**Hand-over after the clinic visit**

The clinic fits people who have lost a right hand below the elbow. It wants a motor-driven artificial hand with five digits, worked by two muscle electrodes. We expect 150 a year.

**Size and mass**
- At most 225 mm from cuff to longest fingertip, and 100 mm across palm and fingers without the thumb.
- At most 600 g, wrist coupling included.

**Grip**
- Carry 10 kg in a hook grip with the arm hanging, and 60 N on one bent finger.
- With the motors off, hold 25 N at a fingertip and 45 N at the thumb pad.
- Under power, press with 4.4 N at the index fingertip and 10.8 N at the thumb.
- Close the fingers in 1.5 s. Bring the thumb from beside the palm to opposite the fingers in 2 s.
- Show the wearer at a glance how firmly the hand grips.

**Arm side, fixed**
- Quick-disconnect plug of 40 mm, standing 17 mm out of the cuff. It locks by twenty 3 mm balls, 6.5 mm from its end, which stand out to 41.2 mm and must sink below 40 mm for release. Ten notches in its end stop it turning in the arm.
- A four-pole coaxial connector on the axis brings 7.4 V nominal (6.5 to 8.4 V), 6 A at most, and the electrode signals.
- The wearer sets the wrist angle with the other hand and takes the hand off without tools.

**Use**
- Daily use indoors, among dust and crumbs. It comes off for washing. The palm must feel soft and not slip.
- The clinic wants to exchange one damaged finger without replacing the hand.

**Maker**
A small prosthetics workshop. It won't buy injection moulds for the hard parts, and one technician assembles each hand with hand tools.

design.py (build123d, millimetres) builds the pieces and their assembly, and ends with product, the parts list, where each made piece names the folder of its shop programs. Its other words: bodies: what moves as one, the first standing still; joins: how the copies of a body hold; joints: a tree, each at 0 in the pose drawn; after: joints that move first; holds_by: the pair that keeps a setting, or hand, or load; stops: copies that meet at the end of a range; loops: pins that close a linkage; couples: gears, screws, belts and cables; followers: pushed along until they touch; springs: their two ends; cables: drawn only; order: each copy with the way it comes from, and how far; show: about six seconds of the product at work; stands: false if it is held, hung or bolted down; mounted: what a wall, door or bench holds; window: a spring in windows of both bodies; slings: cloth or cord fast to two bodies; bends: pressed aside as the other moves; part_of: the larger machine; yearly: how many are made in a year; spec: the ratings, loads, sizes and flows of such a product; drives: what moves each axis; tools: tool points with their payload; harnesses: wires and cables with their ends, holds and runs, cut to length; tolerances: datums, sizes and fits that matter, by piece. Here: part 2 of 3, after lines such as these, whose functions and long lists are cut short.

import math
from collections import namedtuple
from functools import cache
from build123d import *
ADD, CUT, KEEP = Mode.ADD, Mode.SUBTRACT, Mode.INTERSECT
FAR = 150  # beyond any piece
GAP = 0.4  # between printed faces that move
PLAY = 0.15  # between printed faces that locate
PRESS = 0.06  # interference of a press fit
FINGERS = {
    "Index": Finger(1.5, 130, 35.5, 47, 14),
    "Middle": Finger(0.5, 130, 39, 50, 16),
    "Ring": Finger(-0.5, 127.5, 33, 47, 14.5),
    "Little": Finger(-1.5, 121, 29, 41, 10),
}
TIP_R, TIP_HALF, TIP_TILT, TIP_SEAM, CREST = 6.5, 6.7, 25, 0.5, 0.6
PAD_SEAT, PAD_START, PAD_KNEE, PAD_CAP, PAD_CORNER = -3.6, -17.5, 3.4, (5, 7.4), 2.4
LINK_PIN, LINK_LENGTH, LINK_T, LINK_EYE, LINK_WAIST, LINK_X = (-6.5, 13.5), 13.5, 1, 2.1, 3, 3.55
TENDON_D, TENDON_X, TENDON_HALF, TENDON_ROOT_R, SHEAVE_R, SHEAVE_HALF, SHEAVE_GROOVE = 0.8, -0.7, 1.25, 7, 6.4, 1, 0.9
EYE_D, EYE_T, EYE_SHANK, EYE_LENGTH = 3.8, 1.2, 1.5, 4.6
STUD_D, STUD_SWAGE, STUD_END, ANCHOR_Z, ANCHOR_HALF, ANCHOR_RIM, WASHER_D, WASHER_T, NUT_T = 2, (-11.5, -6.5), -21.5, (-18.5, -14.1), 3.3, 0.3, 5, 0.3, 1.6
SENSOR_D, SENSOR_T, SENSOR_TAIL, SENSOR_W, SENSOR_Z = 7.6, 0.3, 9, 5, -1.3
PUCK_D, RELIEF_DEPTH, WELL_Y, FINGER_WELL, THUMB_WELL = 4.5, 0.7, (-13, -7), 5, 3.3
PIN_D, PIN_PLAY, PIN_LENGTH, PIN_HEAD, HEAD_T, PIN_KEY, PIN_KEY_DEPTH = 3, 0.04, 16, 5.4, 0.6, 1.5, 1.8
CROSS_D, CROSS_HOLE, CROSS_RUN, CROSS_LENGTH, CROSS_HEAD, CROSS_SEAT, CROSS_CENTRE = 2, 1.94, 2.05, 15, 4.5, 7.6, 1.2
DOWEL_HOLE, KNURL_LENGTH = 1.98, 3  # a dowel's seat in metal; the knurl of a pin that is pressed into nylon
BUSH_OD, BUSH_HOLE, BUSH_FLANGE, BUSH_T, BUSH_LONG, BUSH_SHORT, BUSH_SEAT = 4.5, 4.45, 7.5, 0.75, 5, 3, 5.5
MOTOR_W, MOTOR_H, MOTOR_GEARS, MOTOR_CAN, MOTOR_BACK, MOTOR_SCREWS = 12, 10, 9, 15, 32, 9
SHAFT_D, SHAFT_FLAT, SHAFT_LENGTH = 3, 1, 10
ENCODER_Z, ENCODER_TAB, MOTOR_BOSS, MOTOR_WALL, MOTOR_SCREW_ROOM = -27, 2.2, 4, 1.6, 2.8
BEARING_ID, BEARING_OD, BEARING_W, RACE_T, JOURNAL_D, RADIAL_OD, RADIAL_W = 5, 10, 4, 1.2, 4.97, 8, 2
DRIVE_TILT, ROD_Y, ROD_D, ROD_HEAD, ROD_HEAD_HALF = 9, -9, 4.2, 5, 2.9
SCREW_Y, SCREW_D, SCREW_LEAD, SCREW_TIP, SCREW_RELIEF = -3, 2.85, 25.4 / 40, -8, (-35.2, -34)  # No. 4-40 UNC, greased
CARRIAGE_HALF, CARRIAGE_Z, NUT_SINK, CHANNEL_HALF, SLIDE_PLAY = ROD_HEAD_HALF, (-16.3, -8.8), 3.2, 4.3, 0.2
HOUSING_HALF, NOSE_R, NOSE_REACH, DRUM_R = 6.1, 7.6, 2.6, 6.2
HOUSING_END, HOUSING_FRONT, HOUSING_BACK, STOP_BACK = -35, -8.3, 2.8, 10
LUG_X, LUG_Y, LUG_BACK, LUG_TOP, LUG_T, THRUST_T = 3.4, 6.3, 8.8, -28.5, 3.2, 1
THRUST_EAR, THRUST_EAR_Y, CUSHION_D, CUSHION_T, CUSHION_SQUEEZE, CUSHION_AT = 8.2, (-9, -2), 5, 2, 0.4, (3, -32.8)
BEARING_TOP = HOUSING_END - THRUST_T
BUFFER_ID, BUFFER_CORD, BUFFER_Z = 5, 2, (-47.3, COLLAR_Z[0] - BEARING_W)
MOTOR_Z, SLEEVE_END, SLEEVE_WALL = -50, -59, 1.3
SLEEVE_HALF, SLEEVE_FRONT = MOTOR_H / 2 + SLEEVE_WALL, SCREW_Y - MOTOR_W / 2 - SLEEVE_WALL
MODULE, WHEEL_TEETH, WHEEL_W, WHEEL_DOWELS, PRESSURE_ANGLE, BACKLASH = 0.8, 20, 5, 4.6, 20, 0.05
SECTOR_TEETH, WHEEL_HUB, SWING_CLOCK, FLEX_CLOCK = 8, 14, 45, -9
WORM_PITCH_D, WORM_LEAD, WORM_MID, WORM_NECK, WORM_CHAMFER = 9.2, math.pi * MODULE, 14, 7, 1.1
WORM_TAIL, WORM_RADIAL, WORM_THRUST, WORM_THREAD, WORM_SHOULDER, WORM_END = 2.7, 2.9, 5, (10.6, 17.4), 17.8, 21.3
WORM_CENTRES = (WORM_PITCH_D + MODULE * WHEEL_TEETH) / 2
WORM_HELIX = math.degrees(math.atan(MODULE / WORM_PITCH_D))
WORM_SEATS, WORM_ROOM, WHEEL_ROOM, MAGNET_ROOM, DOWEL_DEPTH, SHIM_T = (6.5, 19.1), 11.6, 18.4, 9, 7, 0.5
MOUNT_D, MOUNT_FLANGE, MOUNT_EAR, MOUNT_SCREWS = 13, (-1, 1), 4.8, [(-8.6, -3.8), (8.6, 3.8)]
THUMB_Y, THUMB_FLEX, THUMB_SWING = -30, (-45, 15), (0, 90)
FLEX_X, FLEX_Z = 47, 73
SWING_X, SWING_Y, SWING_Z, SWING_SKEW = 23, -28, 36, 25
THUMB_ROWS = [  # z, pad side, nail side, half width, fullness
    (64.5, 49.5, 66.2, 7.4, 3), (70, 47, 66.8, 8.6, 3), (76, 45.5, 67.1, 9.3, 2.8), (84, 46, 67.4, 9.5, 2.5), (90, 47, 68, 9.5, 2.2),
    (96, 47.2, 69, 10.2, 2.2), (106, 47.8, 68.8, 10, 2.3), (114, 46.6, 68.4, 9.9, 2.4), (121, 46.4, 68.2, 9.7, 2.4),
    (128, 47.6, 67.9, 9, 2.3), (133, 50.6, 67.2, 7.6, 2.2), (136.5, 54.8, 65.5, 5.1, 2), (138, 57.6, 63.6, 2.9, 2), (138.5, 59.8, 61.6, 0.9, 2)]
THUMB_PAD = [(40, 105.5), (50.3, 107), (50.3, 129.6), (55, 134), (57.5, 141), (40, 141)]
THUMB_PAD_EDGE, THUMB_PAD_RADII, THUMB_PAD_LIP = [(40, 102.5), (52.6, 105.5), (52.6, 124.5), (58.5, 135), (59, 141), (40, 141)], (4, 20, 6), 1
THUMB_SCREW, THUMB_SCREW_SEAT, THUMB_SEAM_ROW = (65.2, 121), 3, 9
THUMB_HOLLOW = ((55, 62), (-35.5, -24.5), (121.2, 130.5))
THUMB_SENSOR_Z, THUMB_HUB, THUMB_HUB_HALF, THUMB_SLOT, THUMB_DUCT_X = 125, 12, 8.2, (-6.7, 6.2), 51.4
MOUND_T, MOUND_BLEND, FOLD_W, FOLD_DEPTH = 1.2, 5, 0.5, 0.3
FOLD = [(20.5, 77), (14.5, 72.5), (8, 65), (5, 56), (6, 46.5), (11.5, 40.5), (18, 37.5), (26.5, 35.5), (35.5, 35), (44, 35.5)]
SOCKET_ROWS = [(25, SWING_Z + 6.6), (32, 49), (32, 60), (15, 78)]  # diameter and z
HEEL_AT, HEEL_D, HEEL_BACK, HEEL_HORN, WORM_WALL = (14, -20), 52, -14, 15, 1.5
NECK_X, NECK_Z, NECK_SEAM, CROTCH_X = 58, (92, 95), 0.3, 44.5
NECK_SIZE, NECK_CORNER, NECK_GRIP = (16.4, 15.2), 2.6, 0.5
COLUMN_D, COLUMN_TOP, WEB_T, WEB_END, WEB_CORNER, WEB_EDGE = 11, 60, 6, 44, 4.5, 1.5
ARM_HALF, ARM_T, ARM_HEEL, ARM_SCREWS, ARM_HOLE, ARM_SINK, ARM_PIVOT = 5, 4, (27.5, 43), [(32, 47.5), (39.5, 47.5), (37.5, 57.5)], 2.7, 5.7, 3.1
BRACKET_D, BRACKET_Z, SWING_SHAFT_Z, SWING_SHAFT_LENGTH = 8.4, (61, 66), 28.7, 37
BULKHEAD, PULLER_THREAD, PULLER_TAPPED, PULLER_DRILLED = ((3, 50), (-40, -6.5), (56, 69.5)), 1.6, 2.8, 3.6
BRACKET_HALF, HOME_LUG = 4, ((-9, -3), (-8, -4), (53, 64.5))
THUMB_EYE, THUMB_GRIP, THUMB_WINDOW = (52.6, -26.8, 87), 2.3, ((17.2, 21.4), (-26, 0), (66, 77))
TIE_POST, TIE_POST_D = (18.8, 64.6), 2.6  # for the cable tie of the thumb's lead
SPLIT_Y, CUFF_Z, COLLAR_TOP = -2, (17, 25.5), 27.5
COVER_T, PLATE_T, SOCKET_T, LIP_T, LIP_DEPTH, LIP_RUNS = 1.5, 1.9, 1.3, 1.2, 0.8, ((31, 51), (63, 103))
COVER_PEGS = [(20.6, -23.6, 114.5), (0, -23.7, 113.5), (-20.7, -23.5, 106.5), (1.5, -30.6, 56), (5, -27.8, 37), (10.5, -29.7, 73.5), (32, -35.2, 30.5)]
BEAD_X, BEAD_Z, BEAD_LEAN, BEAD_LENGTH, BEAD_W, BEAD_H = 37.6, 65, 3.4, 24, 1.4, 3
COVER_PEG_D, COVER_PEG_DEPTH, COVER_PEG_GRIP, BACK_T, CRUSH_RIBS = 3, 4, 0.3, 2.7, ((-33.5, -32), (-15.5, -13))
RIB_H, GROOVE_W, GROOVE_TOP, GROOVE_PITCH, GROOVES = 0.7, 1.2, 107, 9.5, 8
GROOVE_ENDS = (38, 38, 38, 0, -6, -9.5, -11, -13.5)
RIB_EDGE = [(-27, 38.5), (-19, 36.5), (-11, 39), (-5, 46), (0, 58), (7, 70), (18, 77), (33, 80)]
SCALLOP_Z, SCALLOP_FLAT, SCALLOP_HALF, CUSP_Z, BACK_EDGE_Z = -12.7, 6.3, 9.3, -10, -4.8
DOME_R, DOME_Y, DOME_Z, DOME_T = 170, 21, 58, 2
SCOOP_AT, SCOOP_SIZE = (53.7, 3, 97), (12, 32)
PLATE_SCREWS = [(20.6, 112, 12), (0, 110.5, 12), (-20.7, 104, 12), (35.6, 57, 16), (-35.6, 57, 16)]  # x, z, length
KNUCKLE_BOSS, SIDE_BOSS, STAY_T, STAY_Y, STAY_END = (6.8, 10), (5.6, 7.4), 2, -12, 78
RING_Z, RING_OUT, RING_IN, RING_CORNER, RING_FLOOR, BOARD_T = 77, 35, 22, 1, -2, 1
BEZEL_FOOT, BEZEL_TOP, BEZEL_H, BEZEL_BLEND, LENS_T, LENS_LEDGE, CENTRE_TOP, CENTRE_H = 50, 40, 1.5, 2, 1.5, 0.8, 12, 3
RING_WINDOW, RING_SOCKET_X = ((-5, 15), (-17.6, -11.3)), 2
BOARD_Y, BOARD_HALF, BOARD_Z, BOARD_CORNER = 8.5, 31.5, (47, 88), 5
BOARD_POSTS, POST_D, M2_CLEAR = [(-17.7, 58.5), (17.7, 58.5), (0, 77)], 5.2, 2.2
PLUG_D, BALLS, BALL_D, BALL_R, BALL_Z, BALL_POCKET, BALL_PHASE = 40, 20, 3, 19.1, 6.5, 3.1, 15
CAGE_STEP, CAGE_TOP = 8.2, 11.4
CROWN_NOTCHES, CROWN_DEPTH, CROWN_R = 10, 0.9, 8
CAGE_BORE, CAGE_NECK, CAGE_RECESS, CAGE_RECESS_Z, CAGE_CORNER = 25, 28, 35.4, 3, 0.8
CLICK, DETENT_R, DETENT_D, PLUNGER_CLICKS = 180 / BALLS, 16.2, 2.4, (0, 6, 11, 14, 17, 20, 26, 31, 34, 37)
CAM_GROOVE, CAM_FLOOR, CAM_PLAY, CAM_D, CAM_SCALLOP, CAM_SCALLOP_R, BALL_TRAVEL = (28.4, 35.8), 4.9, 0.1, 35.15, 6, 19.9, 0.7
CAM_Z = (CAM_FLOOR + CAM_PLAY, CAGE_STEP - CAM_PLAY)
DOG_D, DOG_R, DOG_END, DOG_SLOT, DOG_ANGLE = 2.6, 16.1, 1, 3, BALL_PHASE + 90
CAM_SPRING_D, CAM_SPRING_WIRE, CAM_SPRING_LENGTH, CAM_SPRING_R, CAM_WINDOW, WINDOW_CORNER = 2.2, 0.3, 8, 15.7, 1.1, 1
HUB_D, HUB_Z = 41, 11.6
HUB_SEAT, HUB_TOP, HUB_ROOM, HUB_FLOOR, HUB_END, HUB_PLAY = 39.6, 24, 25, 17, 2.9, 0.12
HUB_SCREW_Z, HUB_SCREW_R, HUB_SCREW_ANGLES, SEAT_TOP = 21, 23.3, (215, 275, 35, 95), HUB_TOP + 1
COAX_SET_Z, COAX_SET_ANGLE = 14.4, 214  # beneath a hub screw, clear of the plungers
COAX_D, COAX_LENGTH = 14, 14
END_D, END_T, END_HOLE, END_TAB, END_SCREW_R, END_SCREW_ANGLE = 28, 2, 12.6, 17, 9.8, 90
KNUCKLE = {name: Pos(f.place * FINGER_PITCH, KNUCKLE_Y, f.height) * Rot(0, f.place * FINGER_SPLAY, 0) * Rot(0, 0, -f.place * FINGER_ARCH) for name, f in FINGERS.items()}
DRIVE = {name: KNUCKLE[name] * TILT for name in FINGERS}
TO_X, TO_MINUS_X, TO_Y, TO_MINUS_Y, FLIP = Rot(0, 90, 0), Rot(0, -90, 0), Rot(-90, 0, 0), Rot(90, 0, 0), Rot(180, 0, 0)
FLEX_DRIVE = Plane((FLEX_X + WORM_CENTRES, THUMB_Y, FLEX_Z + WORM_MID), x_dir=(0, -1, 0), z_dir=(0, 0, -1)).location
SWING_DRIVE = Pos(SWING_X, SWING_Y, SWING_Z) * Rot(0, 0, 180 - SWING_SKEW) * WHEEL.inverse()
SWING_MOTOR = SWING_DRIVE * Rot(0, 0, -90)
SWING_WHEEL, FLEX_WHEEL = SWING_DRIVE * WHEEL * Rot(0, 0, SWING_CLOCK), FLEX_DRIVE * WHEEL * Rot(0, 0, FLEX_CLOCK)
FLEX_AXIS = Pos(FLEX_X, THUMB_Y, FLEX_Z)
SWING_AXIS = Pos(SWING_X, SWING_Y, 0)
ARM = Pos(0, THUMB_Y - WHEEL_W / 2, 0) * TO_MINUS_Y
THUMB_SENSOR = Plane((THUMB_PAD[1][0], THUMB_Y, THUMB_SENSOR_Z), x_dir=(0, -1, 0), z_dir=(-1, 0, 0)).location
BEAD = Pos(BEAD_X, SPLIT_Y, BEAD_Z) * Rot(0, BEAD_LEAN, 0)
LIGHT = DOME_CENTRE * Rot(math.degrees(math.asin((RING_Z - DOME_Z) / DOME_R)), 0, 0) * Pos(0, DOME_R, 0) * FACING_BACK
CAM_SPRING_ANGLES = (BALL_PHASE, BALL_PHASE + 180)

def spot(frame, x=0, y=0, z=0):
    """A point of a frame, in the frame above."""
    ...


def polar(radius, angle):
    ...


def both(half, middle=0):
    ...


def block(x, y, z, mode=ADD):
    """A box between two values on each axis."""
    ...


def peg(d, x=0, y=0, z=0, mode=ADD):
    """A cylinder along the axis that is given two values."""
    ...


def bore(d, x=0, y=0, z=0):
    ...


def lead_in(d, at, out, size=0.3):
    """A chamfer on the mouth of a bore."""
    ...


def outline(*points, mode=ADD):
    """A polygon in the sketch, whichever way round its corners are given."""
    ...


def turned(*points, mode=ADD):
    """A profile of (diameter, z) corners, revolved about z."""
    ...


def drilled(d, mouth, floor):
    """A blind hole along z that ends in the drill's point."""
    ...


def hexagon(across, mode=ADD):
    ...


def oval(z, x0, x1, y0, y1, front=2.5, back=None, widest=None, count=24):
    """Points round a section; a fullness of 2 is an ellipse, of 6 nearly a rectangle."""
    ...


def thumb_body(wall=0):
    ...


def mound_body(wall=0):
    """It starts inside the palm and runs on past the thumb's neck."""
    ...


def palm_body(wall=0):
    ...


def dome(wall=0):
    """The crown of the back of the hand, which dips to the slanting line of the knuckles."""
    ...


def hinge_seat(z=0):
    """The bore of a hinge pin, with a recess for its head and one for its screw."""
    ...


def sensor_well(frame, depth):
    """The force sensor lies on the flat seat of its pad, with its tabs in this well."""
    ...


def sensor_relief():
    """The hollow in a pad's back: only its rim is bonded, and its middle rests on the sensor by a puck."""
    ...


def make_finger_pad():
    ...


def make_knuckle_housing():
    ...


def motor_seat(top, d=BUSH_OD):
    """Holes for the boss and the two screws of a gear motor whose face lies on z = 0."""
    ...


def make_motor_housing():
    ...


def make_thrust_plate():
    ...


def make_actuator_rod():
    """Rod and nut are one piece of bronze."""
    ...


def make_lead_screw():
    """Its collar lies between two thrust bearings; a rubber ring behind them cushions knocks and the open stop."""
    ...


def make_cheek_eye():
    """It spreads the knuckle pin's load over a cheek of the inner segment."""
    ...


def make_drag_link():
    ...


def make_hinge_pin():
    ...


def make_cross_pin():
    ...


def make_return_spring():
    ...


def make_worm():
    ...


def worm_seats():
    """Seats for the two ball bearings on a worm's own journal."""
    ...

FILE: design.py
def make_worm_wheel():
    """A sector toward -y. It is hobbed without a throat and lapped in with its worm"""
    pitch_r = MODULE * WHEEL_TEETH / 2
    base_r = pitch_r * math.cos(math.radians(PRESSURE_ANGLE))
    root_r, tip_r = pitch_r - 1.25 * MODULE, pitch_r + MODULE
    involute = lambda r: math.tan(math.acos(base_r / r)) - math.acos(base_r / r)
    half = lambda r: math.degrees((WORM_LEAD / 2 - BACKLASH) / (2 * pitch_r) + involute(pitch_r) - involute(max(r, base_r)))
    twist, step = math.degrees(WHEEL_W * math.tan(math.radians(WORM_HELIX)) / pitch_r), 360 / WHEEL_TEETH
    at = lambda k, r, side: polar(r, (k - (SECTOR_TEETH - 1) / 2) * step - 90 - twist / 2 + side * half(r))
    with BuildSketch() as teeth:
        with BuildLine():
            for k in range(SECTOR_TEETH):
                for side in (1, -1):
                    Line(at(k, root_r, side), at(k, base_r, side))
                    ThreePointArc(at(k, base_r, side), at(k, pitch_r, side), at(k, tip_r, side))
                Line(at(k, tip_r, -1), at(k, tip_r, 1))
                if k:
                    Line(at(k - 1, root_r, 1), at(k, root_r, -1))
            ThreePointArc(at(SECTOR_TEETH - 1, root_r, 1), (0, root_r), at(0, root_r, -1))
        make_face()
    with BuildPart() as wheel:
        add(Solid.extrude_linear_with_rotation(teeth.face().moved(Pos(0, 0, -WHEEL_W / 2)), (0, 0, -WHEEL_W / 2), (0, 0, WHEEL_W), twist))
        bore(PIN_D, z=both(WHEEL_W))
        for x in both(WHEEL_DOWELS):
            bore(DOWEL_HOLE, x, 0, both(WHEEL_W))
    return wheel.part


def make_metacarpal():
    hub_z = SWING_Z + WHEEL_W / 2
    with BuildPart() as bone:
        with BuildSketch(Plane(ARM)) as web:  # the arm is screwed to it; the cover slides over its round end
            outline((SWING_X, ARM_HEEL[1]), (WEB_END, ARM_HEEL[1]), (WEB_END, COLUMN_TOP + 2), (SWING_X + 10, COLUMN_TOP + 2), (SWING_X + 7, COLUMN_TOP - 1), (SWING_X, COLUMN_TOP - 1))
            fillet(web.vertices().group_by(Axis.X)[-1], WEB_CORNER)
        extrude(amount=-WEB_T)
        fillet(bone.edges().group_by(Axis.Y)[-1].filter_by_position(Axis.X, SWING_X + 1, FAR), WEB_EDGE)
        peg(WHEEL_HUB, SWING_X, SWING_Y, (hub_z, hub_z + DOWEL_DEPTH + 1.2))
        peg(COLUMN_D, SWING_X, SWING_Y, (hub_z, COLUMN_TOP))
        with Locations(ARM):
            block((ARM_HEEL[0] - GAP, FAR), (ARM_HEEL[1] - GAP, FAR), (0, FAR), CUT)
        with Locations(SWING_AXIS):
            block(*HOME_LUG)  # meets the palm's bracket in full opposition, where the encoder takes its zero
            block((HOME_LUG[0][0], 0), (HOME_LUG[1][0], 0), (HOME_LUG[2][0], COLUMN_TOP))
            bore(PIN_D + GAP, z=(0, FAR))
            bore(BUSH_HOLE, z=(COLUMN_TOP - BUSH_LONG, COLUMN_TOP))
            lead_in(BUSH_OD, (0, 0, COLUMN_TOP), (0, 0, 1))
        with Locations(ARM):
            for x, y in ARM_SCREWS:
                bore(3.5, x, y, (-WEB_T, 0))  # M2.5 inserts
        with Locations(SWING_WHEEL):
            for x in both(WHEEL_DOWELS):
                bore(CROSS_HOLE, x, 0, (WHEEL_W / 2, WHEEL_W / 2 + DOWEL_DEPTH))
    return bone.part


ARM_DOWELS = [spot(ARM.inverse() * FLEX_WHEEL, x)[:2] for x in both(WHEEL_DOWELS)]


def make_thumb_arm():
    flank = lambda angle, x: (x, FLEX_Z + polar(ARM_HALF, angle)[1] - (FLEX_X + polar(ARM_HALF, angle)[0] - x))
    with BuildPart() as arm:
        with BuildSketch() as side:
            outline(flank(135, FLEX_X - 3.5), flank(135, ARM_HEEL[0] + 2.5), (ARM_HEEL[0], ARM_SCREWS[0][1] + 3), ARM_HEEL, (WEB_END, ARM_HEEL[1]), flank(315, WEB_END), flank(315, FLEX_X + 3.5))
            with Locations((FLEX_X, FLEX_Z)):
                Circle(WHEEL_HUB / 2)
            corners = side.vertices().filter_by(lambda v: v.Y < COLUMN_TOP + 4).sort_by_distance((WEB_END, ARM_HEEL[1], 0))
            fillet(corners[1:], 2)
            fillet(side.vertices().sort_by_distance(corners[0])[0], WEB_CORNER)
        extrude(amount=ARM_T)
        bore(ARM_PIVOT, FLEX_X, FLEX_Z, both(FAR))  # the pin runs in the bronze wheel
        for x, y in ARM_DOWELS:
            bore(DOWEL_HOLE, x, y, both(FAR))
        with Locations(*ARM_SCREWS):
            turned((0, 0), (ARM_HOLE, 0), (ARM_HOLE, ARM_T - (ARM_SINK - ARM_HOLE) / 2), (ARM_SINK, ARM_T), (0, ARM_T), mode=CUT)
    return arm.part


@cache
def thumb_pad_pocket():
    """The pad lies on a flat seat, and its lips wrap round both flanks of the thumb."""
    def side_view(corners, radii):
        with BuildSketch(Plane.XZ.offset(-THUMB_Y)) as side:
            outline(*corners)
            for corner, radius in zip(corners[1:], radii):
                fillet(side.vertices().sort_by_distance((*corner, 0))[0], radius)
        return side.sketch

    with BuildPart() as pocket:
        extrude(side_view(THUMB_PAD_EDGE, THUMB_PAD_RADII), 16, both=True)
        add(thumb_body(THUMB_PAD_LIP), mode=CUT)
        extrude(side_view(THUMB_PAD, (PAD_CORNER, 1.5)), 16, both=True)
    return pocket.part


def neck_outline(mode=ADD, grip=0):
    """The floor of the thumb's groove is square, so that the cover's lip can't turn in it."""
    with Locations((NECK_X, THUMB_Y)):
        RectangleRounded(*(size - 2 * grip for size in NECK_SIZE), NECK_CORNER - grip, mode=mode)


@cache
def thumb_shell():
    """The outer segment of the thumb, before it is halved."""
    z, x0, x1, half, n = THUMB_ROWS[THUMB_SEAM_ROW]
    with BuildPart() as seam:  # across the back of the tip, as on the fingers
        block(((x0 + x1) / 2 - 5, FAR), both(FAR), (z - TIP_SEAM, z))
        with BuildSketch(Plane.XY.offset(z)):
            add(Face(Wire([Edge.make_spline(oval(0, x0 + NECK_SEAM, x1 - NECK_SEAM, *both(half - NECK_SEAM, THUMB_Y), n), periodic=True)])))
        extrude(amount=-TIP_SEAM, mode=CUT)
    with BuildPart() as shell:
        add(thumb_body())
        with BuildSketch(Plane.XY.offset(NECK_Z[0] - PLAY)):  # groove for the lip of the cover
            with Locations((NECK_X, THUMB_Y)):
                Circle(20)
            neck_outline(CUT)
        extrude(amount=NECK_Z[1] - NECK_Z[0] + 2 * PLAY, mode=CUT)
        add(thumb_pad_pocket(), mode=CUT)
        add(seam.part, mode=CUT)
        block(*THUMB_HOLLOW, CUT)
        sensor_well(THUMB_SENSOR, THUMB_WELL)
        with Locations(FLEX_AXIS):
            block((-FAR, ARM_HALF), both(FAR), (-FAR, -1), CUT)  # this face meets the arm when the thumb is wide open, where the encoder takes its zero
            peg(THUMB_HUB, 0, both(THUMB_HUB_HALF))
            block((0, WHEEL_ROOM / 2), both(THUMB_HUB_HALF), both(THUMB_HUB / 2))
            bore(WHEEL_ROOM, 0, both(WHEEL_W / 2 + SLIDE_PLAY))  # fork for wheel, arm and wires
            bore(WHEEL_HUB + 2 * GAP, 0, THUMB_SLOT)
            block((-FAR, ARM_HALF), THUMB_SLOT, (-FAR, 9.5), CUT)
            block((-FAR, 7), (2, THUMB_SLOT[1]), (0, 13), CUT)
            peg(PIN_D + 2, 0, (WHEEL_W / 2 + SLIDE_PLAY, THUMB_SLOT[1]))
        with Locations(FLEX_AXIS * Rot(0, 0, 90)):
            hinge_seat()
        with Locations(FLEX_DRIVE):  # beds of motor, bearings, bush and worm, and the wire duct
            block(both(MOTOR_W / 2 + PLAY), both(MOTOR_H / 2 + PLAY), (ENCODER_Z - PLAY, PLAY), CUT)
            bore(MAGNET_ROOM, z=(-MOTOR_BACK - 0.8, 0))
            block(both(4.6), (0, FLEX_X + WORM_CENTRES - THUMB_DUCT_X), (ENCODER_Z - 0.5, -1), CUT)
            bore(BUSH_OD, z=(0, WORM_END + 2))
            bore(WORM_ROOM, z=WORM_SEATS)
            worm_seats()
        with Locations(THUMB_EYE):  # grips the thumb's eight wires
            bore(THUMB_GRIP, z=both(2))
        with Locations((THUMB_SCREW[0], THUMB_Y, THUMB_SCREW[1])):
            bore(1.9, 0, (-FAR, 0))
            bore(3.4, 0, (-FAR, -THUMB_SCREW_SEAT))
            bore(2.6, 0, (0, 3.8))  # M1.6 insert
    return shell.part


THUMB_PEGS, THUMB_PEG_FLOAT = [(60.5, 133.5), (65.3, 85.4)], 0.8


def sensor_table(gap=0):
    """The rear shell reaches under the whole force sensor, so that no seam crosses it."""
    half = SENSOR_D / 2 + GAP + gap
    return Solid.make_box(2 * half, half - WELL_Y[1] + 1, THUMB_WELL, Plane((-half, WELL_Y[1] - 1, 0.5 - THUMB_WELL - gap))).moved(THUMB_SENSOR)


def make_thumb_front_shell():
    with BuildPart() as half:
        add(thumb_shell())
        block(both(FAR), (THUMB_Y, FAR), (0, FAR), CUT)
        add(sensor_table(2 * PLAY), mode=CUT)
        for x, z in THUMB_PEGS:
            peg(1.8, x, (THUMB_Y, THUMB_Y + 1.6), z)
    return half.part


def make_thumb_rear_shell():
    with BuildPart() as front:
        block(both(FAR), (-FAR, THUMB_Y), (0, FAR))
        add(sensor_table(), mode=CUT)
    with BuildPart() as half:
        add(thumb_shell())
        add(front.part, mode=CUT)
        with BuildSketch(Plane.XZ.offset(-THUMB_Y)):  # a round socket locates, a slot clocks
            with Locations(THUMB_PEGS[0]):
                Circle(1)
            with Locations(THUMB_PEGS[1]):
                SlotCenterToCenter(THUMB_PEG_FLOAT, 2, rotation=90)
        extrude(amount=-2, mode=CUT)
    return half.part


def make_thumb_pad():
    with BuildPart() as pad:
        add(thumb_body())
        add(thumb_pad_pocket(), mode=KEEP)
        add(sensor_relief().moved(THUMB_SENSOR), mode=CUT)
    return pad.part


def mount_outline():
    """An oval flange from ear to ear."""
    reach, angle = math.hypot(*MOUNT_SCREWS[1]), math.degrees(math.atan2(*MOUNT_SCREWS[1][::-1]))
    middle, ear = MOUNT_D / 2, MOUNT_EAR / 2
    flank = math.degrees(math.acos((middle - ear) / reach))
    Circle(middle)
    for centre, out in zip(MOUNT_SCREWS, (angle + 180, angle)):
        outline(polar(middle, out - flank), *(tuple(Vector(centre) + Vector(polar(ear, out + a)))[:2] for a in both(flank)), polar(middle, out + flank))
        with Locations(centre):
            Circle(ear)


def make_motor_mount():
    """Its spigot sits in a bore of the palm that is reamed in line with the worm's far bush."""
    with BuildPart() as mount:
        with BuildSketch(Plane.XY.offset(MOUNT_FLANGE[0])):
            mount_outline()
            with Locations(*MOUNT_SCREWS):
                Circle(M2_CLEAR / 2, mode=CUT)
        extrude(amount=MOUNT_FLANGE[1] - MOUNT_FLANGE[0])
        turned((0, 0), (MOUNT_D - PIN_PLAY, 0), (MOUNT_D - PIN_PLAY, WORM_SEATS[0] - 0.3), (MOUNT_D - PIN_PLAY - 0.6, WORM_SEATS[0]), (0, WORM_SEATS[0]))
        block(both(MOTOR_W / 2 + PLAY), both(FAR), (MOUNT_FLANGE[0], 0), CUT)
        motor_seat(WORM_SEATS[0], MOTOR_BOSS + 0.1)
        worm_seats()
    return mount.part


# ---- Palm
def edge_line(drop, half, depth):
    """A line across the hand that steps from knuckle to knuckle, as (x, z) from the index side."""
    points = [tuple(spot(KNUCKLE[name], x, depth, drop)[::2]) for name in FINGERS for x in (half, -half)]
    return [(60, points[0][1]), *points, (-60, points[-1][1])]


@cache
def above_edge(drop, half=SCALLOP_HALF, depth=0):
    with BuildPart() as room:
        with BuildSketch(Plane.XZ):
            outline(*edge_line(drop, half, depth), (-60, FAR), (60, FAR))
        extrude(amount=60, both=True)
    return room.part


@cache
def finger_room():
    """All that lies above the scalloped edge of the palm."""
    with BuildPart() as room:
        add(above_edge(CUSP_Z, SCALLOP_HALF - 0.5, -13))
        for name in FINGERS:
            with BuildSketch(Plane(KNUCKLE[name] * TO_MINUS_Y)):
                left = [(-20, SCALLOP_Z), (-20, 0)] if name == "Little" else [(-SCALLOP_FLAT, SCALLOP_Z), (-SCALLOP_HALF, CUSP_Z - 0.8), (-SCALLOP_HALF, 0)]
                right = [(20, 0), (20, SCALLOP_Z)] if name == "Index" else [(SCALLOP_HALF, 0), (SCALLOP_HALF, CUSP_Z - 0.8), (SCALLOP_FLAT, SCALLOP_Z)]
                outline(*left, *right)
            extrude(amount=25, both=True)
    return room.part


@cache
def thumb_room(wall=0):
    """The socket in which the metacarpal turns, or its wall."""
    profile = [(d + 2 * wall, z + side * wall) for (d, z), side in zip(SOCKET_ROWS, (-1, -0.3, 0.3, 1))]
    with BuildPart() as room:
        with Locations(SWING_AXIS):
            turned((0, profile[0][1]), *profile, (0, profile[-1][1]))
    return room.part


def fold_line(aside=0):
    """The oval line at which the skin of the mound leaves the palm plate, or a line beside it."""
    line = Edge.make_spline([Vector(p) for p in FOLD])
    return Spline(*[line @ (k / 12) + (line % (k / 12)).rotate(Axis.Z, 90) * aside for k in range(13)])


@cache
def heel():
    """The firm rim under the skin of the mound, outside the fold."""
    with BuildPart() as rim:
        add(mound_body(MOUND_T))
        with BuildSketch(Plane.XZ):
            with BuildLine():
                fold = fold_line()
                Polyline(fold @ 1, (FAR, FOLD[-1][1]), (FAR, FAR), (FOLD[0][0], FAR), fold @ 0)
            make_face()
        extrude(amount=60, both=True, mode=CUT)
        peg(HEEL_D, *HEEL_AT, (0, FAR), KEEP)
        block(both(FAR), (HEEL_BACK, FAR), (0, FAR), CUT)
        block((HEEL_HORN, FAR), both(FAR), (BRACKET_Z[1], FAR), CUT)
    return rim.part


@cache
def palm_core():
    """What the cover is stretched over, with a groove for its lip along each side."""
    with BuildPart() as grooves:
        for run in LIP_RUNS:
            block(both(60), (SPLIT_Y - LIP_T, SPLIT_Y + 1), run)
        add(palm_body(COVER_T + LIP_DEPTH), mode=CUT)
    with BuildPart() as core:
        add(palm_body(COVER_T))
        add(grooves.part, mode=CUT)
    return core.part


@cache
def cover_outside():
    with BuildPart() as ribs:  # the raised grip, parted by grooves that hook upward at the mound
        with BuildSketch(Plane.XZ.offset(-SPLIT_Y + 3)):
            with BuildLine():
                Spline(*RIB_EDGE)
                Polyline(RIB_EDGE[-1], (60, RIB_EDGE[-1][1]), (60, 124), (-60, 124), (-60, RIB_EDGE[0][1] + 3), RIB_EDGE[0])
            make_face()
            for k, end in enumerate(GROOVE_ENDS):
                z, start = GROOVE_TOP - k * GROOVE_PITCH, {0: -19, GROOVES - 1: -20}.get(k, -70)
                low, high = both(GROOVE_W / 2, z)
                hook = [(end + 2.4, z + 2.8), (end + 2.4 - GROOVE_W, z + 3.2), (end - 0.5, high)] if z < RIB_EDGE[-1][1] else [(end, high)]
                outline((start, low), (end, low), *hook, (start, high), mode=CUT)
        extrude(amount=40)
        add(palm_body(-RIB_H), mode=KEEP)
    with BuildPart() as outside:
        add(palm_body())
        add(mound_body())
        palm, mound = outside.faces().sort_by(SortBy.AREA)[-2:]
        fillet([edge for edge in palm.edges() if edge in mound.edges()], MOUND_BLEND)
        add(ribs.part)
    return outside.part


@cache
def cover_form():
    """The cover before it is hollowed."""
    with BuildPart() as lines:  # the fold round the mound, and the line that sets off the band round the thumb's neck
        with BuildSketch(Plane.XZ.offset(-SWING_Y)):
            with BuildLine():
                edges = [fold_line(aside) for aside in both(FOLD_W / 2)]
                for end in (0, 1):
                    Line(*[edge @ end for edge in edges])
            make_face()
        extrude(amount=30)
        block((CROTCH_X, FAR), both(FAR), (NECK_Z[0] + NECK_SEAM, NECK_Z[0] + NECK_SEAM + TIP_SEAM))
        add(mound_body(FOLD_DEPTH), mode=CUT)
    with BuildPart() as form:
        add(cover_outside())
        add(lines.part, mode=CUT)
        block((CROTCH_X, FAR), both(FAR), (NECK_Z[1], FAR), CUT)
        block(both(FAR), both(FAR), (0, CUFF_Z[0]), CUT)
        block(both(FAR), (SPLIT_Y, FAR), (CUFF_Z[1], FAR), CUT)  # the back stays bare above the cuff
        add(finger_room(), mode=CUT)
    return form.part


@cache
def cover_room():
    """The inside of the cover: pegs, pushed into the palm plate, hold its knuckle edge and the rim of the mound."""
    nose, stem = both(COVER_PEG_GRIP, COVER_PEG_D)
    with BuildPart() as room:
        add(mound_body(MOUND_T))
        block(both(FAR), both(FAR), (NECK_Z[0], FAR), CUT)
        with BuildSketch(Plane.XY.offset(NECK_Z[0])):  # the lip is stretched into the thumb's groove
            neck_outline(grip=NECK_GRIP)
        extrude(amount=NECK_Z[1] - NECK_Z[0] + 2)
        add(palm_core())
        with Locations(BEAD):  # where the thumb pulls, the lip passes between the plates and ends in a bead behind the wall
            block((-BEAD_W, PLATE_T + 1), both(LIP_T), (0, BEAD_LENGTH), CUT)
            block((-BEAD_W, 0), (-BEAD_H, LIP_T), (0, BEAD_LENGTH), CUT)
        with Locations(*[Pos(at) * TO_Y for at in COVER_PEGS]):
            turned((0, -2), (stem, -2), (stem, COVER_PEG_DEPTH - 1), (nose, COVER_PEG_DEPTH), (0, COVER_PEG_DEPTH), mode=CUT)
    return room.part


def make_palm_cover():
    """One skin from the cuff over palm and mound to the thumb's neck. It is of Shore A 20, so that the mound stretches with the thumb."""
    with BuildPart() as cover:
        add(cover_form())
        add(cover_room(), mode=CUT)
    return cover.part


def hub_screw_frame(angle):
    return Rot(0, 0, angle) * Pos(HUB_SCREW_R, 0, HUB_SCREW_Z) * TO_X


def wrist_seat(angles):
    """The bore for the wrist hub and the countersinks of its screws."""
    block(both(FAR), both(FAR), (0, CUFF_Z[0]), CUT)
    bore(HUB_SEAT, z=(0, SEAT_TOP))
    with Locations(*[hub_screw_frame(a) for a in angles]):
        turned((0, -6), (2.8, -6), (2.8, -1.4), (5.8, 0.1), (5.8, 5), (0, 5), mode=CUT)


def boss(z):
    """The diameters of a screw boss along its stem and round the screw's head."""
    return KNUCKLE_BOSS if z > BOARD_Z[1] else SIDE_BOSS


def motor_clearance(y, gap):
    """Room for a finger motor and its encoder board."""
    block(both(MOTOR_H / 2 + gap), y, (MOTOR_Z + ENCODER_Z, SLEEVE_END), CUT)
    block((-MOTOR_H / 2 - gap, MOTOR_H / 2 + ENCODER_TAB + gap), y, both(1, MOTOR_Z + ENCODER_Z + 0.5), CUT)

def make_palm_plate():
    with BuildPart() as room:
        add(palm_body(COVER_T + PLATE_T))
        block(both(FAR), both(FAR), (0, SEAT_TOP), CUT)
        add(above_edge(SCALLOP_Z - 2.6, SCALLOP_HALF + 0.8), mode=CUT)
        with Locations(*DRIVE.values()):  # two saddles for each finger module; the upper one is slotted for the thrust plate's ears
            block(both(SLEEVE_HALF + 1.5), (-40, SCREW_Y - 4), (SLEEVE_END - 2, SLEEVE_END + 3), CUT)
            block(both(THRUST_EAR + 2), (-40, THRUST_EAR_Y[1]), (BEARING_TOP - 1.6, HOUSING_END + 3.2), CUT)
        for x, z, _ in PLATE_SCREWS:
            bore(boss(z)[0], x, both(40), z)
        for x, z, _ in PLATE_SCREWS[:3]:  # ribs from the bosses up to the webs between the fingers, and down past the upper saddles
            block(both(KNUCKLE_BOSS[0] / 2 - 0.4, x), both(40), (z, FAR), CUT)
            block(both(STAY_T / 2, x), (-40, STAY_Y), (STAY_END, z), CUT)
        with Locations(SWING_DRIVE):
            bore(MOUNT_D + 3.4, z=(MOUNT_FLANGE[1], WORM_END + 4))
        block(*BULKHEAD, CUT)  # ties the thumb's upper bearing to the front and side walls
        add(thumb_room(SOCKET_T), mode=CUT)
        bore(WHEEL_ROOM + 2 * WORM_WALL, SWING_X, SWING_Y, (SWING_Z - WHEEL_W, SOCKET_ROWS[0][1]))
    with BuildPart() as cradle:
        block(both(HOUSING_HALF + PLAY), (-NOSE_R - NOSE_REACH, 20), (-22, 0))
        block(both(HOUSING_HALF + PLAY), (HOUSING_FRONT - PLAY, 20), (HOUSING_END, -22))
        for z in CRUSH_RIBS:  # they take up the side play
            for side in (1, -1):
                block((side * (HOUSING_HALF - PRESS / 2), side * FAR), both(FAR), z, CUT)
    with BuildPart() as posts:
        for x, z in BOARD_POSTS:
            peg(POST_D, x, (-40, BOARD_Y), z)
        with Locations(SWING_MOTOR):
            for x, y in MOUNT_SCREWS:
                peg(POST_D + 1, x, y, (MOUNT_FLANGE[1], WORM_MID))
        add(palm_body(COVER_T + LIP_DEPTH), mode=KEEP)
    with BuildPart() as plate:
        add(palm_core())
        add(heel())
        block(both(FAR), (SPLIT_Y, FAR), (0, FAR), CUT)
        add(room.part, mode=CUT)
        add(posts.part)
        with Locations(SWING_DRIVE):  # the worm's housing ends under the mound
            wide, end = WORM_ROOM + 2 * WORM_WALL, WORM_END + 4
            turned((0, WORM_SEATS[0]), (wide, WORM_SEATS[0]), (wide, WORM_SEATS[1] + WORM_WALL), (BUSH_FLANGE, end), (0, end))
        add(finger_room(), mode=CUT)
        add(thumb_room(), mode=CUT)
        wrist_seat(HUB_SCREW_ANGLES[:2])
        with Locations(*DRIVE.values()):  # four cradles, all alike
            add(cradle.part, mode=CUT)
            block(both(SLEEVE_HALF + PLAY), (SLEEVE_FRONT, 20), (SLEEVE_END - PLAY, HOUSING_END), CUT)
            block(both(THRUST_EAR + PLAY), (THRUST_EAR_Y[0] - GAP, 20), (BEARING_TOP - PLAY, HOUSING_END), CUT)
            motor_clearance((SCREW_Y - MOTOR_W / 2 - PLAY, 20), PLAY)
            block(both(LINK_X + 1), (ROD_Y - ROD_HEAD / 2 - GAP, 0), (HOUSING_END + 1.5, 0), CUT)
        for name, drive in DRIVE.items():  # the links swing out here; where the palm curves back, they pass through its wall
            with Locations(drive):
                for x in both(LINK_X):
                    block(both(1, x), (-20 if name in ("Index", "Little") else -14, 0), (-16, 0), CUT)
        with Locations(SWING_AXIS):  # upper bearing and wheel pocket of the thumb
            peg(BRACKET_D, z=BRACKET_Z)
            block(both(BRACKET_HALF), (0, 17.3), BRACKET_Z)
            with Locations((0, 0, SWING_Z - WHEEL_W / 2 - 0.1)):
                bore(WHEEL_ROOM, z=(0, 12))
                block((-WHEEL_ROOM / 2 - 1.2, WHEEL_ROOM / 2 + 0.1), (-20, 0), (0, 12), CUT)
            bore(PIN_D - PIN_PLAY - PRESS, z=(0, BRACKET_Z[1]))
        with Locations(SWING_MOTOR):
            drilled(MOUNT_D, 0, WORM_SEATS[0] + 1)
            bore(WORM_ROOM, z=(0, WORM_SEATS[1]))
            drilled(BUSH_HOLE, 0, WORM_END + 1)
            for x, y in MOUNT_SCREWS:
                bore(3, x, y, (MOUNT_FLANGE[1], MOUNT_FLANGE[1] + 3.7))
        with BuildSketch(Plane(SWING_MOTOR).offset(MOUNT_FLANGE[1])):
            mount_outline()
            offset(amount=GAP)
        extrude(amount=-MOTOR_BACK, mode=CUT)
        for x, y, z in COVER_PEGS:
            bore(COVER_PEG_D, x, both(COVER_PEG_DEPTH + 0.5, y), z)
        with Locations(BEAD):
            block((-BEAD_W, PLATE_T + 1), both(LIP_T), (-GAP, BEAD_LENGTH + GAP), CUT)
        block(*THUMB_WINDOW, CUT)  # the thumb's plug passes here
        peg(TIE_POST_D, TIE_POST[0], (BULKHEAD[1][1] - 1, 0), TIE_POST[1])
        for x, z in BOARD_POSTS:
            bore(3, x, (BOARD_Y - 4.5, BOARD_Y), z)
        for x, z, _ in PLATE_SCREWS:
            bore(3.5, x, (SPLIT_Y - 5, SPLIT_Y), z)
    return plate.part


def make_back_plate():
    recess, island = RING_OUT + 0.6, RING_IN - 0.6
    ring_plane = Plane(LIGHT)
    with BuildPart() as room:
        add(palm_body(BACK_T))
        add(dome(DOME_T), mode=KEEP)
        block(both(FAR), both(FAR), (0, SEAT_TOP), CUT)
        add(above_edge(BACK_EDGE_Z - 2, depth=STOP_BACK), mode=CUT)
        for x, z, length in PLATE_SCREWS:
            stem, head = boss(z)
            bore(stem, x, both(40), z)
            bore(head, x, (SPLIT_Y + length - 6.5, 40), z)
        with Locations(*KNUCKLE.values()):  # ribs that hold the finger modules down and in
            block((-0.5, HOUSING_HALF), (7.4, 40), (LUG_TOP + PLAY, LUG_TOP + 3), CUT)
            block((2.8, 4.6), (STOP_BACK + 0.5, 40), (LUG_TOP + 1, 0), CUT)
        with Locations(*DRIVE.values()):  # the seats of the cushions that press them into their cradles
            bore(CUSHION_D + 0.6, CUSHION_AT[0], (LUG_BACK + CUSHION_T - CUSHION_SQUEEZE, 40), CUSHION_AT[1])
        with BuildSketch(ring_plane.offset(RING_FLOOR - 1.3)):
            hexagon(recess + 3)
        extrude(amount=8, mode=CUT)
        with BuildSketch(ring_plane.offset(CENTRE_H - DOME_T - 0.5)):
            hexagon(island - 5)
        extrude(amount=-8)
    with BuildPart() as bezel:
        for across, z in ((BEZEL_FOOT, -2.7), (BEZEL_TOP, BEZEL_H)):
            with BuildSketch(Plane.XY.offset(z)) as section:
                hexagon(across)
                fillet(section.vertices(), 2)
        loft()
        fillet(bezel.edges().group_by(Axis.Z)[-1], BEZEL_BLEND)
    with BuildPart() as centre:  # the raised centre is part of the plate
        for across, z in ((island - 2 * LENS_LEDGE - 2, BEZEL_H), (CENTRE_TOP, CENTRE_H)):
            with BuildSketch(Plane.XY.offset(z)) as section:
                hexagon(across)
                fillet(section.vertices(), 1.5)
        loft()
        fillet(centre.edges().group_by(Axis.Z)[-1], BEZEL_BLEND)
    with BuildPart() as cuff:
        add(palm_body(COVER_T))
        block(both(FAR), both(FAR), (0, CUFF_Z[1]), KEEP)
    with BuildPart() as crown:
        block(both(60), (-10, 60), (COLLAR_TOP, FAR))
        add(dome(), mode=CUT)
    with BuildPart() as plate:
        add(palm_body())
        block(both(FAR), both(FAR), (0, CUFF_Z[1]), CUT)
        add(cuff.part)
        block(both(FAR), (-FAR, SPLIT_Y), (0, FAR), CUT)
        add(crown.part, mode=CUT)
        with BuildSketch(Plane(SCOOP_AT, x_dir=(1, 0, 0), z_dir=(0, -1, 0))):  # oval scoop in the wall on the thumb side
            Ellipse(*SCOOP_SIZE)
            Rectangle(FAR, SCOOP_SIZE[1] * 1.5, align=(Align.MIN, Align.CENTER), mode=KEEP)
        revolve(axis=Axis(SCOOP_AT, (0, 0, 1)), mode=CUT)
        add(above_edge(BACK_EDGE_Z, depth=STOP_BACK), mode=CUT)
        add(bezel.part.moved(LIGHT))
        add(room.part, mode=CUT)
        for z, ledge in ((RING_FLOOR, 0), (BEZEL_H - LENS_T, LENS_LEDGE)):  # recess for the light ring, and the seat of its lens
            with BuildSketch(ring_plane.offset(z)):
                hexagon(recess + 2 * ledge)
                hexagon(island - 2 * ledge, CUT)
            extrude(amount=8, mode=CUT)
        add(centre.part.moved(LIGHT))
        with Locations(LIGHT):
            block(*RING_WINDOW, (RING_FLOOR - 3, RING_FLOOR), CUT)
        with Locations(*KNUCKLE.values()):
            block(both(HOUSING_HALF + 0.5), (0, STOP_BACK + PLAY), (-14, 0), CUT)
        with Locations(DRIVE["Index"], DRIVE["Little"]):
            motor_clearance((-20, SCREW_Y + MOTOR_W / 2 + GAP), 2 * GAP)
        wrist_seat(HUB_SCREW_ANGLES[2:])
        for x, z, length in PLATE_SCREWS:
            bore(2.8, x, both(40), z)
            bore(5.2, x, (SPLIT_Y + length - 4, 40), z)
        for x, z, length in PLATE_SCREWS[3:]:  # these counterbores open to the side, where they would leave a feather edge
            block((x, 2 * x), (SPLIT_Y + length - 4, 40), both(2.6, z), CUT)
            block((x - math.copysign(SIDE_BOSS[0], x), x), (SPLIT_Y, SPLIT_Y + 7.5), both(SIDE_BOSS[1] / 2 + GAP, z), CUT)  # the boss is halved where a motor passes it
    return plate.part


def make_lens():
    with BuildPart() as lens:
        with BuildSketch():
            hexagon(RING_OUT + 2 * LENS_LEDGE + 0.3)
            hexagon(RING_IN - 2 * LENS_LEDGE - 0.3, CUT)
        extrude(amount=LENS_T)
    return lens.part


def make_light_ring():
    with BuildPart() as board:
        with BuildSketch() as shape:
            hexagon(RING_OUT)
            hexagon(RING_IN, CUT)
            fillet(shape.vertices(), RING_CORNER)
        extrude(amount=BOARD_T)
    return board.part


def make_control_board():
    with BuildPart() as board:
        with BuildSketch() as shape:
            with Locations((0, sum(BOARD_Z) / 2)):
                Rectangle(2 * BOARD_HALF, BOARD_Z[1] - BOARD_Z[0])
            chamfer(shape.vertices().group_by(Axis.Y)[-1], BOARD_CORNER)
            with Locations(*[(-x, z) for x, z in BOARD_POSTS]):
                Circle(M2_CLEAR / 2, mode=CUT)
        extrude(amount=BOARD_T)
    return board.part


# ---- Wrist
HUB_PROFILE = [(CAGE_BORE - HUB_PLAY - 0.8, HUB_END), (CAGE_BORE - HUB_PLAY, HUB_END + 0.4), (CAGE_BORE - HUB_PLAY, HUB_Z), (HUB_D - 0.8, HUB_Z), (HUB_D, HUB_Z + 0.4),
               (HUB_D, CUFF_Z[0]), (HUB_SEAT, CUFF_Z[0]), (HUB_SEAT, HUB_TOP - 0.5), (HUB_SEAT - 1, HUB_TOP)]
END_SCREWS = [polar(END_SCREW_R, END_SCREW_ANGLE + 120 * k) for k in range(3)]
PLUNGERS = [polar(DETENT_R, BALL_PHASE + k * CLICK) for k in PLUNGER_CLICKS]
END_TAPPED, END_DRILLED, END_SINK = 4.8, 5.6, 4.5
HUB_POCKETS, HUB_POCKET_D, HUB_POCKET_FLOOR = [polar(END_SCREW_R, END_SCREW_ANGLE + 30 * k) for k in range(12) if k % 4], 3.5, 5  # they lighten the hub


def make_wrist_hub():
    with BuildPart() as hub:
        turned((COAX_D, HUB_END), *HUB_PROFILE, (HUB_ROOM, HUB_TOP), (HUB_ROOM, HUB_FLOOR), (COAX_D, HUB_FLOOR))
        for x, y in PLUNGERS:
            bore(PLUNGER_D, x, y, (HUB_Z, HUB_TOP))
        with Locations(*HUB_POCKETS):
            drilled(HUB_POCKET_D, HUB_FLOOR, HUB_POCKET_FLOOR)
        with Locations(*END_SCREWS):
            drilled(1.6, HUB_END, HUB_END + END_DRILLED)
            bore(2, z=(HUB_END, HUB_END + END_TAPPED))
        with Locations(*[Rot(0, 0, a) for a in HUB_SCREW_ANGLES]):
            bore(2.5, (0, FAR), 0, HUB_SCREW_Z)
        with Locations(Rot(0, 0, COAX_SET_ANGLE)):
            bore(3, (0, FAR), 0, COAX_SET_Z)
    return hub.part


CAGE_PROFILE = [(CAGE_NECK + PRESS - 0.8, CAGE_TOP), (CAGE_NECK + PRESS, CAGE_TOP - 0.4), (CAGE_NECK + PRESS, CAGE_STEP), (PLUG_D, CAGE_STEP), (PLUG_D, 0.5), (PLUG_D - 1, 0)]
WINDOW_R = ((CAM_GROOVE[0] + CAM_PLAY) / 2, (CAM_GROOVE[1] - CAM_PLAY) / 2)
DOG_SLACK = math.degrees((DOG_SLOT - DOG_D) / 2 / DOG_R)
DOG_SLOT_ENDS = (DOG_ANGLE + DOG_SLACK, DOG_ANGLE + CLICK - DOG_SLACK)


def make_ball_cage():
    with BuildPart() as pocket:  # it opens to the outside by less than its ball, and to the cam ring by the whole ball
        with BuildSketch(Plane.XY.offset(CAGE_STEP)):
            with Locations((BALL_R - BALL_D / 4, 0)):
                SlotCenterToCenter(BALL_D / 2, BALL_POCKET)
        extrude(amount=BALL_Z - BALL_D / 2 - CAGE_STEP)
        fillet(pocket.edges().group_by(Axis.Z)[0], BALL_D / 2)
    with BuildPart() as cage:
        turned((CAGE_BORE + 0.8, CAGE_TOP), *CAGE_PROFILE, (CAGE_RECESS, 0), (CAGE_RECESS, CAGE_RECESS_Z), (CAGE_BORE, CAGE_RECESS_Z), (CAGE_BORE, CAGE_TOP - 0.4))
        fillet(cage.edges().filter_by_position(Axis.Z, *both(0.01, CAGE_RECESS_Z)).sort_by(SortBy.LENGTH)[-1], CAGE_CORNER)
        turned((CAM_GROOVE[0], CAM_FLOOR), (CAM_GROOVE[1], CAM_FLOOR), (CAM_GROOVE[1], CAGE_STEP), (CAM_GROOVE[0], CAGE_STEP), mode=CUT)  # for the cam ring
        for angle in CAM_SPRING_ANGLES:  # the lower halves of the springs' windows
            with BuildSketch(Plane.XY.offset(CAM_FLOOR).rotated((0, 0, angle))) as window:
                Circle(WINDOW_R[1])
                Circle(WINDOW_R[0], mode=CUT)
                Rectangle(PLUG_D, CAM_SPRING_LENGTH, align=(Align.MIN, Align.CENTER), mode=KEEP)
                fillet(window.vertices().filter_by(lambda v: abs(v.Y) > 1), WINDOW_CORNER)
            extrude(amount=-CAM_WINDOW, mode=CUT)
        with BuildSketch():  # the dog's slot stops the cam ring at locked and at free
            SlotArc(Edge.make_circle(DOG_R, start_angle=DOG_SLOT_ENDS[0], end_angle=DOG_SLOT_ENDS[1]), DOG_SLOT)
        extrude(amount=CAM_FLOOR, mode=CUT)
        with PolarLocations(0, BALLS, BALL_PHASE):
            add(pocket.part, mode=CUT)
        with PolarLocations(0, CROWN_NOTCHES, BALL_PHASE - CLICK):
            bore(2 * CROWN_R, (CAGE_BORE / 2, PLUG_D), 0, CROWN_DEPTH - CROWN_R)
    return cage.part


def cam_outline():
    """Lands hold the balls out in the socket's groove; one click further on, scallops let them sink below the plug's skin."""
    Circle(CAM_D / 2)
    with PolarLocations(CAM_SCALLOP_R, BALLS, BALL_PHASE - CLICK):
        Circle(CAM_SCALLOP / 2, mode=CUT)
    Circle(CAM_GROOVE[0] / 2 + CAM_PLAY, mode=CUT)


def make_cam_ring():
    with BuildPart() as ring:
        with BuildSketch(Plane.XY.offset(CAM_Z[0])):
            cam_outline()
        extrude(amount=CAM_Z[1] - CAM_Z[0])
        peg(DOG_D, *polar(DOG_R, DOG_ANGLE), (DOG_END, CAM_Z[0]))
        with Locations(*[Rot(0, 0, angle) for angle in CAM_SPRING_ANGLES]):
            block((0, PLUG_D), both(CAM_SPRING_LENGTH / 2), (CAM_Z[0], CAM_Z[0] + CAM_WINDOW), CUT)
    return ring.part


def make_cam_spring():
    return make_sleeve(CAM_SPRING_D - 2 * CAM_SPRING_WIRE, CAM_SPRING_D, 0, CAM_SPRING_LENGTH)


def make_lock_ring():
    with BuildPart() as ring:
        turned((CAGE_NECK + 0.8, CAGE_STEP), (PLUG_D, CAGE_STEP), (PLUG_D, CAGE_TOP), (CAGE_NECK, CAGE_TOP), (CAGE_NECK, CAGE_STEP + 0.4))
        with PolarLocations(DETENT_R, 2 * BALLS, BALL_PHASE):  # the detents lie rim to rim, so that the hand rests only in a click
            turned((0, CAGE_TOP), (DETENT_D, CAGE_TOP), (0, CAGE_TOP - DETENT_D / 2), mode=CUT)
    return ring.part


def make_end_plate():
    with BuildPart() as plate:
        with BuildSketch():
            Circle(END_D / 2)
            with Locations(polar(-END_TAB / 2, DOG_ANGLE)):  # the tab meets the cam ring's dog one click short of half a turn
                Rectangle(END_TAB, 2 * polar(DOG_R, CLICK)[1] - DOG_D, rotation=DOG_ANGLE)
            Circle(END_HOLE / 2, mode=CUT)
        extrude(amount=END_T)
        with Locations(*END_SCREWS):
            turned((0, 0), (END_SINK, 0), (M2_CLEAR, (END_SINK - M2_CLEAR) / 2), (M2_CLEAR, END_T), (0, END_T), mode=CUT)
    return plate.part


def make_thumb_shaft():
    """Its lower end is knurled, and tapped for a puller."""
    with BuildPart() as shaft:
        peg(PIN_D - PIN_PLAY, z=(0, SWING_SHAFT_LENGTH))
        chamfer(shaft.edges().filter_by(GeomType.CIRCLE), 0.3)
        drilled(PULLER_THREAD - 0.35, 0, PULLER_DRILLED)
        bore(PULLER_THREAD, z=(0, PULLER_TAPPED))
    return shaft.part


# ---- Bought parts
def make_gear_motor():
    end = -MOTOR_GEARS - MOTOR_CAN
    with BuildPart() as motor:
        for z in ((-1.5, 0), (-MOTOR_GEARS, 1 - MOTOR_GEARS)):
            block(both(MOTOR_W / 2), both(MOTOR_H / 2), z)
        for side in (1, -1):
            peg(2, side * (MOTOR_W / 2 - 1.1), side * (1.1 - MOTOR_H / 2), (-MOTOR_GEARS, 0))
        peg(5.8, -1.8, -1.8, (-MOTOR_GEARS, -5))  # a middle gear
        peg(MOTOR_BOSS, z=(0, 0.8))
        bore(SHAFT_D + 0.06, z=(-2, 2))
        for x in both(MOTOR_SCREWS / 2):
            bore(1.6, x, 0, (-1.5, 0))
        with BuildSketch(Plane.XY.offset(-MOTOR_GEARS)):
            Circle(MOTOR_W / 2)
            Rectangle(MOTOR_W + 1, MOTOR_H, mode=KEEP)
        extrude(amount=-MOTOR_CAN)
        peg(5, z=(end - 1, end))
        for x in both(4):
            block(both(0.2, x), both(0.9), (ENCODER_Z, end))
        block(both(MOTOR_W / 2), both(MOTOR_H / 2), (ENCODER_Z, ENCODER_Z + 1))  # encoder board, with a tab for the six leads
        block(both(4.2), (0, MOTOR_H / 2 + ENCODER_TAB), (ENCODER_Z, ENCODER_Z + 1))
        peg(1, z=(-MOTOR_BACK, end))
        peg(7.6, z=(-MOTOR_BACK, 3 - MOTOR_BACK))  # magnet
    return motor.part


def make_motor_shaft():
    with BuildPart() as shaft:
        peg(SHAFT_D, z=(-4.5, SHAFT_LENGTH))
        block(both(SHAFT_D), (SHAFT_FLAT, SHAFT_D), (1, SHAFT_LENGTH), CUT)
        peg(7.2, z=(-4.5, -1.7))  # the last gear
    return shaft.part


def make_sleeve(inside, outside, z0, z1):
    """A bearing ring, a shim or a heat-set insert."""
    with BuildPart() as sleeve:
        turned((inside, z0), (outside, z0), (outside, z1), (inside, z1))
    return sleeve.part


def make_housing_washer():
    """The still washer of a thrust bearing, with the cage of balls on it."""
    with BuildPart() as washer:
        turned((BEARING_ID + 0.2, 0), (BEARING_OD, 0), (BEARING_OD, RACE_T), (BEARING_OD - 1, RACE_T), (BEARING_OD - 1, BEARING_W - RACE_T), (BEARING_ID + 1, BEARING_W - RACE_T),
               (BEARING_ID + 1, RACE_T), (BEARING_ID + 0.2, RACE_T))
    return washer.part


def make_buffer():
    with BuildPart() as ring:
        Torus((BUFFER_ID + BUFFER_CORD) / 2, BUFFER_CORD / 2)
    return ring.part


def make_cushion():
    with BuildPart() as cushion:
        peg(CUSHION_D, z=(-CUSHION_T, 0))
    return cushion.part


def make_crimp():
    """An eye about x, with its shank along z."""
    with BuildPart() as crimp:
        peg(EYE_D, both(EYE_T / 2))
        peg(EYE_SHANK, z=(EYE_D / 2 - 0.5, EYE_LENGTH))
        bore(CROSS_RUN, both(EYE_T))
        bore(TENDON_D + 0.05, z=(EYE_D / 2, EYE_LENGTH))
    return crimp.part


def make_stud():
    """Its shank is swaged flat on the rope."""
    with BuildPart() as stud:
        with BuildSketch(Plane.XY.offset(STUD_SWAGE[0])):
            RectangleRounded(M2_CLEAR, 2.8, 0.3)
        extrude(amount=STUD_SWAGE[1] - STUD_SWAGE[0])
        peg(STUD_D, z=(STUD_END, STUD_SWAGE[0]))
        bore(TENDON_D + 0.05, z=(STUD_SWAGE[0] + 0.5, STUD_SWAGE[1]))
    return stud.part


def make_nut():
    with BuildPart() as nut:
        with BuildSketch():
            hexagon(4)
        extrude(amount=NUT_T)
        turned((STUD_D, 0), (3.9, 0), (4.7, 0.23), (4.7, NUT_T - 0.23), (3.9, NUT_T), (STUD_D, NUT_T), mode=KEEP)
    return nut.part


def make_bush(length):
    end = BUSH_T - length
    with BuildPart() as bush:
        turned((PIN_D + 0.03, end), (BUSH_OD - 0.6, end), (BUSH_OD, end + 0.5), (BUSH_OD, 0), (BUSH_FLANGE, 0), (BUSH_FLANGE, BUSH_T), (PIN_D + 0.03, BUSH_T))
    return bush.part


def make_dowel(d, length):
    with BuildPart() as dowel:
        peg(d, z=(0, length))
        chamfer(dowel.edges().filter_by(GeomType.CIRCLE), d / 10)
    return dowel.part


def make_screw(d, length, head, height, key):
    """A socket screw; a negative height is a countersunk head, none a set screw."""
    top = max(height, 0)
    crown = [(d, 0), (head, 0), (head, 0.85 * top), (0.92 * head, top)] if height > 0 else [(d, height), (head, 0)] if height else [(d, 0)]
    with BuildPart() as screw:
        turned((0, -length), (0.76 * d, -length), (d, 0.12 * d - length), *crown, (0, top))
        with BuildSketch(Plane.XY.offset(top)):
            hexagon(key)
        extrude(amount=-0.42 * d, mode=CUT)
    return screw.part


def make_ball(d):
    with BuildPart() as ball:
        Sphere(d / 2)
    return ball.part


PLUNGER_D, PLUNGER_LENGTH, PLUNGER_BALL, PLUNGER_STROKE = 5, 12, 3, 0.9
PLUNGER_BALL_Z = CAGE_TOP - DETENT_D / 2 + PLUNGER_BALL / math.sqrt(2)


def make_plunger_body():
    with BuildPart() as body:
        turned((0, PLUNGER_LENGTH), (PLUNGER_D, PLUNGER_LENGTH), (PLUNGER_D, 0), (PLUNGER_BALL - 0.03, 0), (PLUNGER_BALL + 0.1, 0.2), (PLUNGER_BALL + 0.1, 9.5), (0, 9.5))
        block(both(PLUNGER_D), both(0.4), (PLUNGER_LENGTH - 0.9, PLUNGER_LENGTH), CUT)
    return body.part


def make_force_sensor():
    with BuildPart() as sensor:
        peg(SENSOR_D, z=(0, SENSOR_T))
        block(both(SENSOR_W / 2), (-SENSOR_TAIL, 0), (0, SENSOR_T))
        block(both(1.4), (-SENSOR_TAIL, 1.2 - SENSOR_TAIL), (-1.6, 0))  # solder tabs
    return sensor.part


def make_coaxial_socket():
    with BuildPart() as socket:
        turned((9, 0), (COAX_D - 0.05, 0), (COAX_D - 0.05, COAX_LENGTH), (0, COAX_LENGTH), (0, 12), (3, 12), (3, 9), (5, 9), (5, 6), (7, 6), (7, 3), (9, 3))
        for k in range(4):
            block(both(0.7, 2.5 * k - 3.75), both(0.25, 3), (COAX_LENGTH, COAX_LENGTH + 1.5))  # solder tags
    return socket.part


if __name__ == "__main__":
    housing, motor_housing, thrust_plate, rod, lead_screw = make_knuckle_housing(), make_motor_housing(), make_thrust_plate(), make_actuator_rod(), make_lead_screw()
    link, hinge_pin, cross_pin, spring, pad, worm, wheel = make_drag_link(), make_hinge_pin(), make_cross_pin(), make_return_spring(), make_finger_pad(), make_worm(), make_worm_wheel()
    motor, motor_shaft, sensor, crimp, stud, nut = make_gear_motor(), make_motor_shaft(), make_force_sensor(), make_crimp(), make_stud(), make_nut()
    cheek_eye, cam_spring, buffer, cushion, washer = make_cheek_eye(), make_cam_spring(), make_buffer(), make_cushion(), make_sleeve(M2_CLEAR, WASHER_D, 0, WASHER_T)
    housing_washer, shaft_washer = make_housing_washer(), make_sleeve(BEARING_ID, BEARING_OD - 0.2, BEARING_W - RACE_T, BEARING_W)
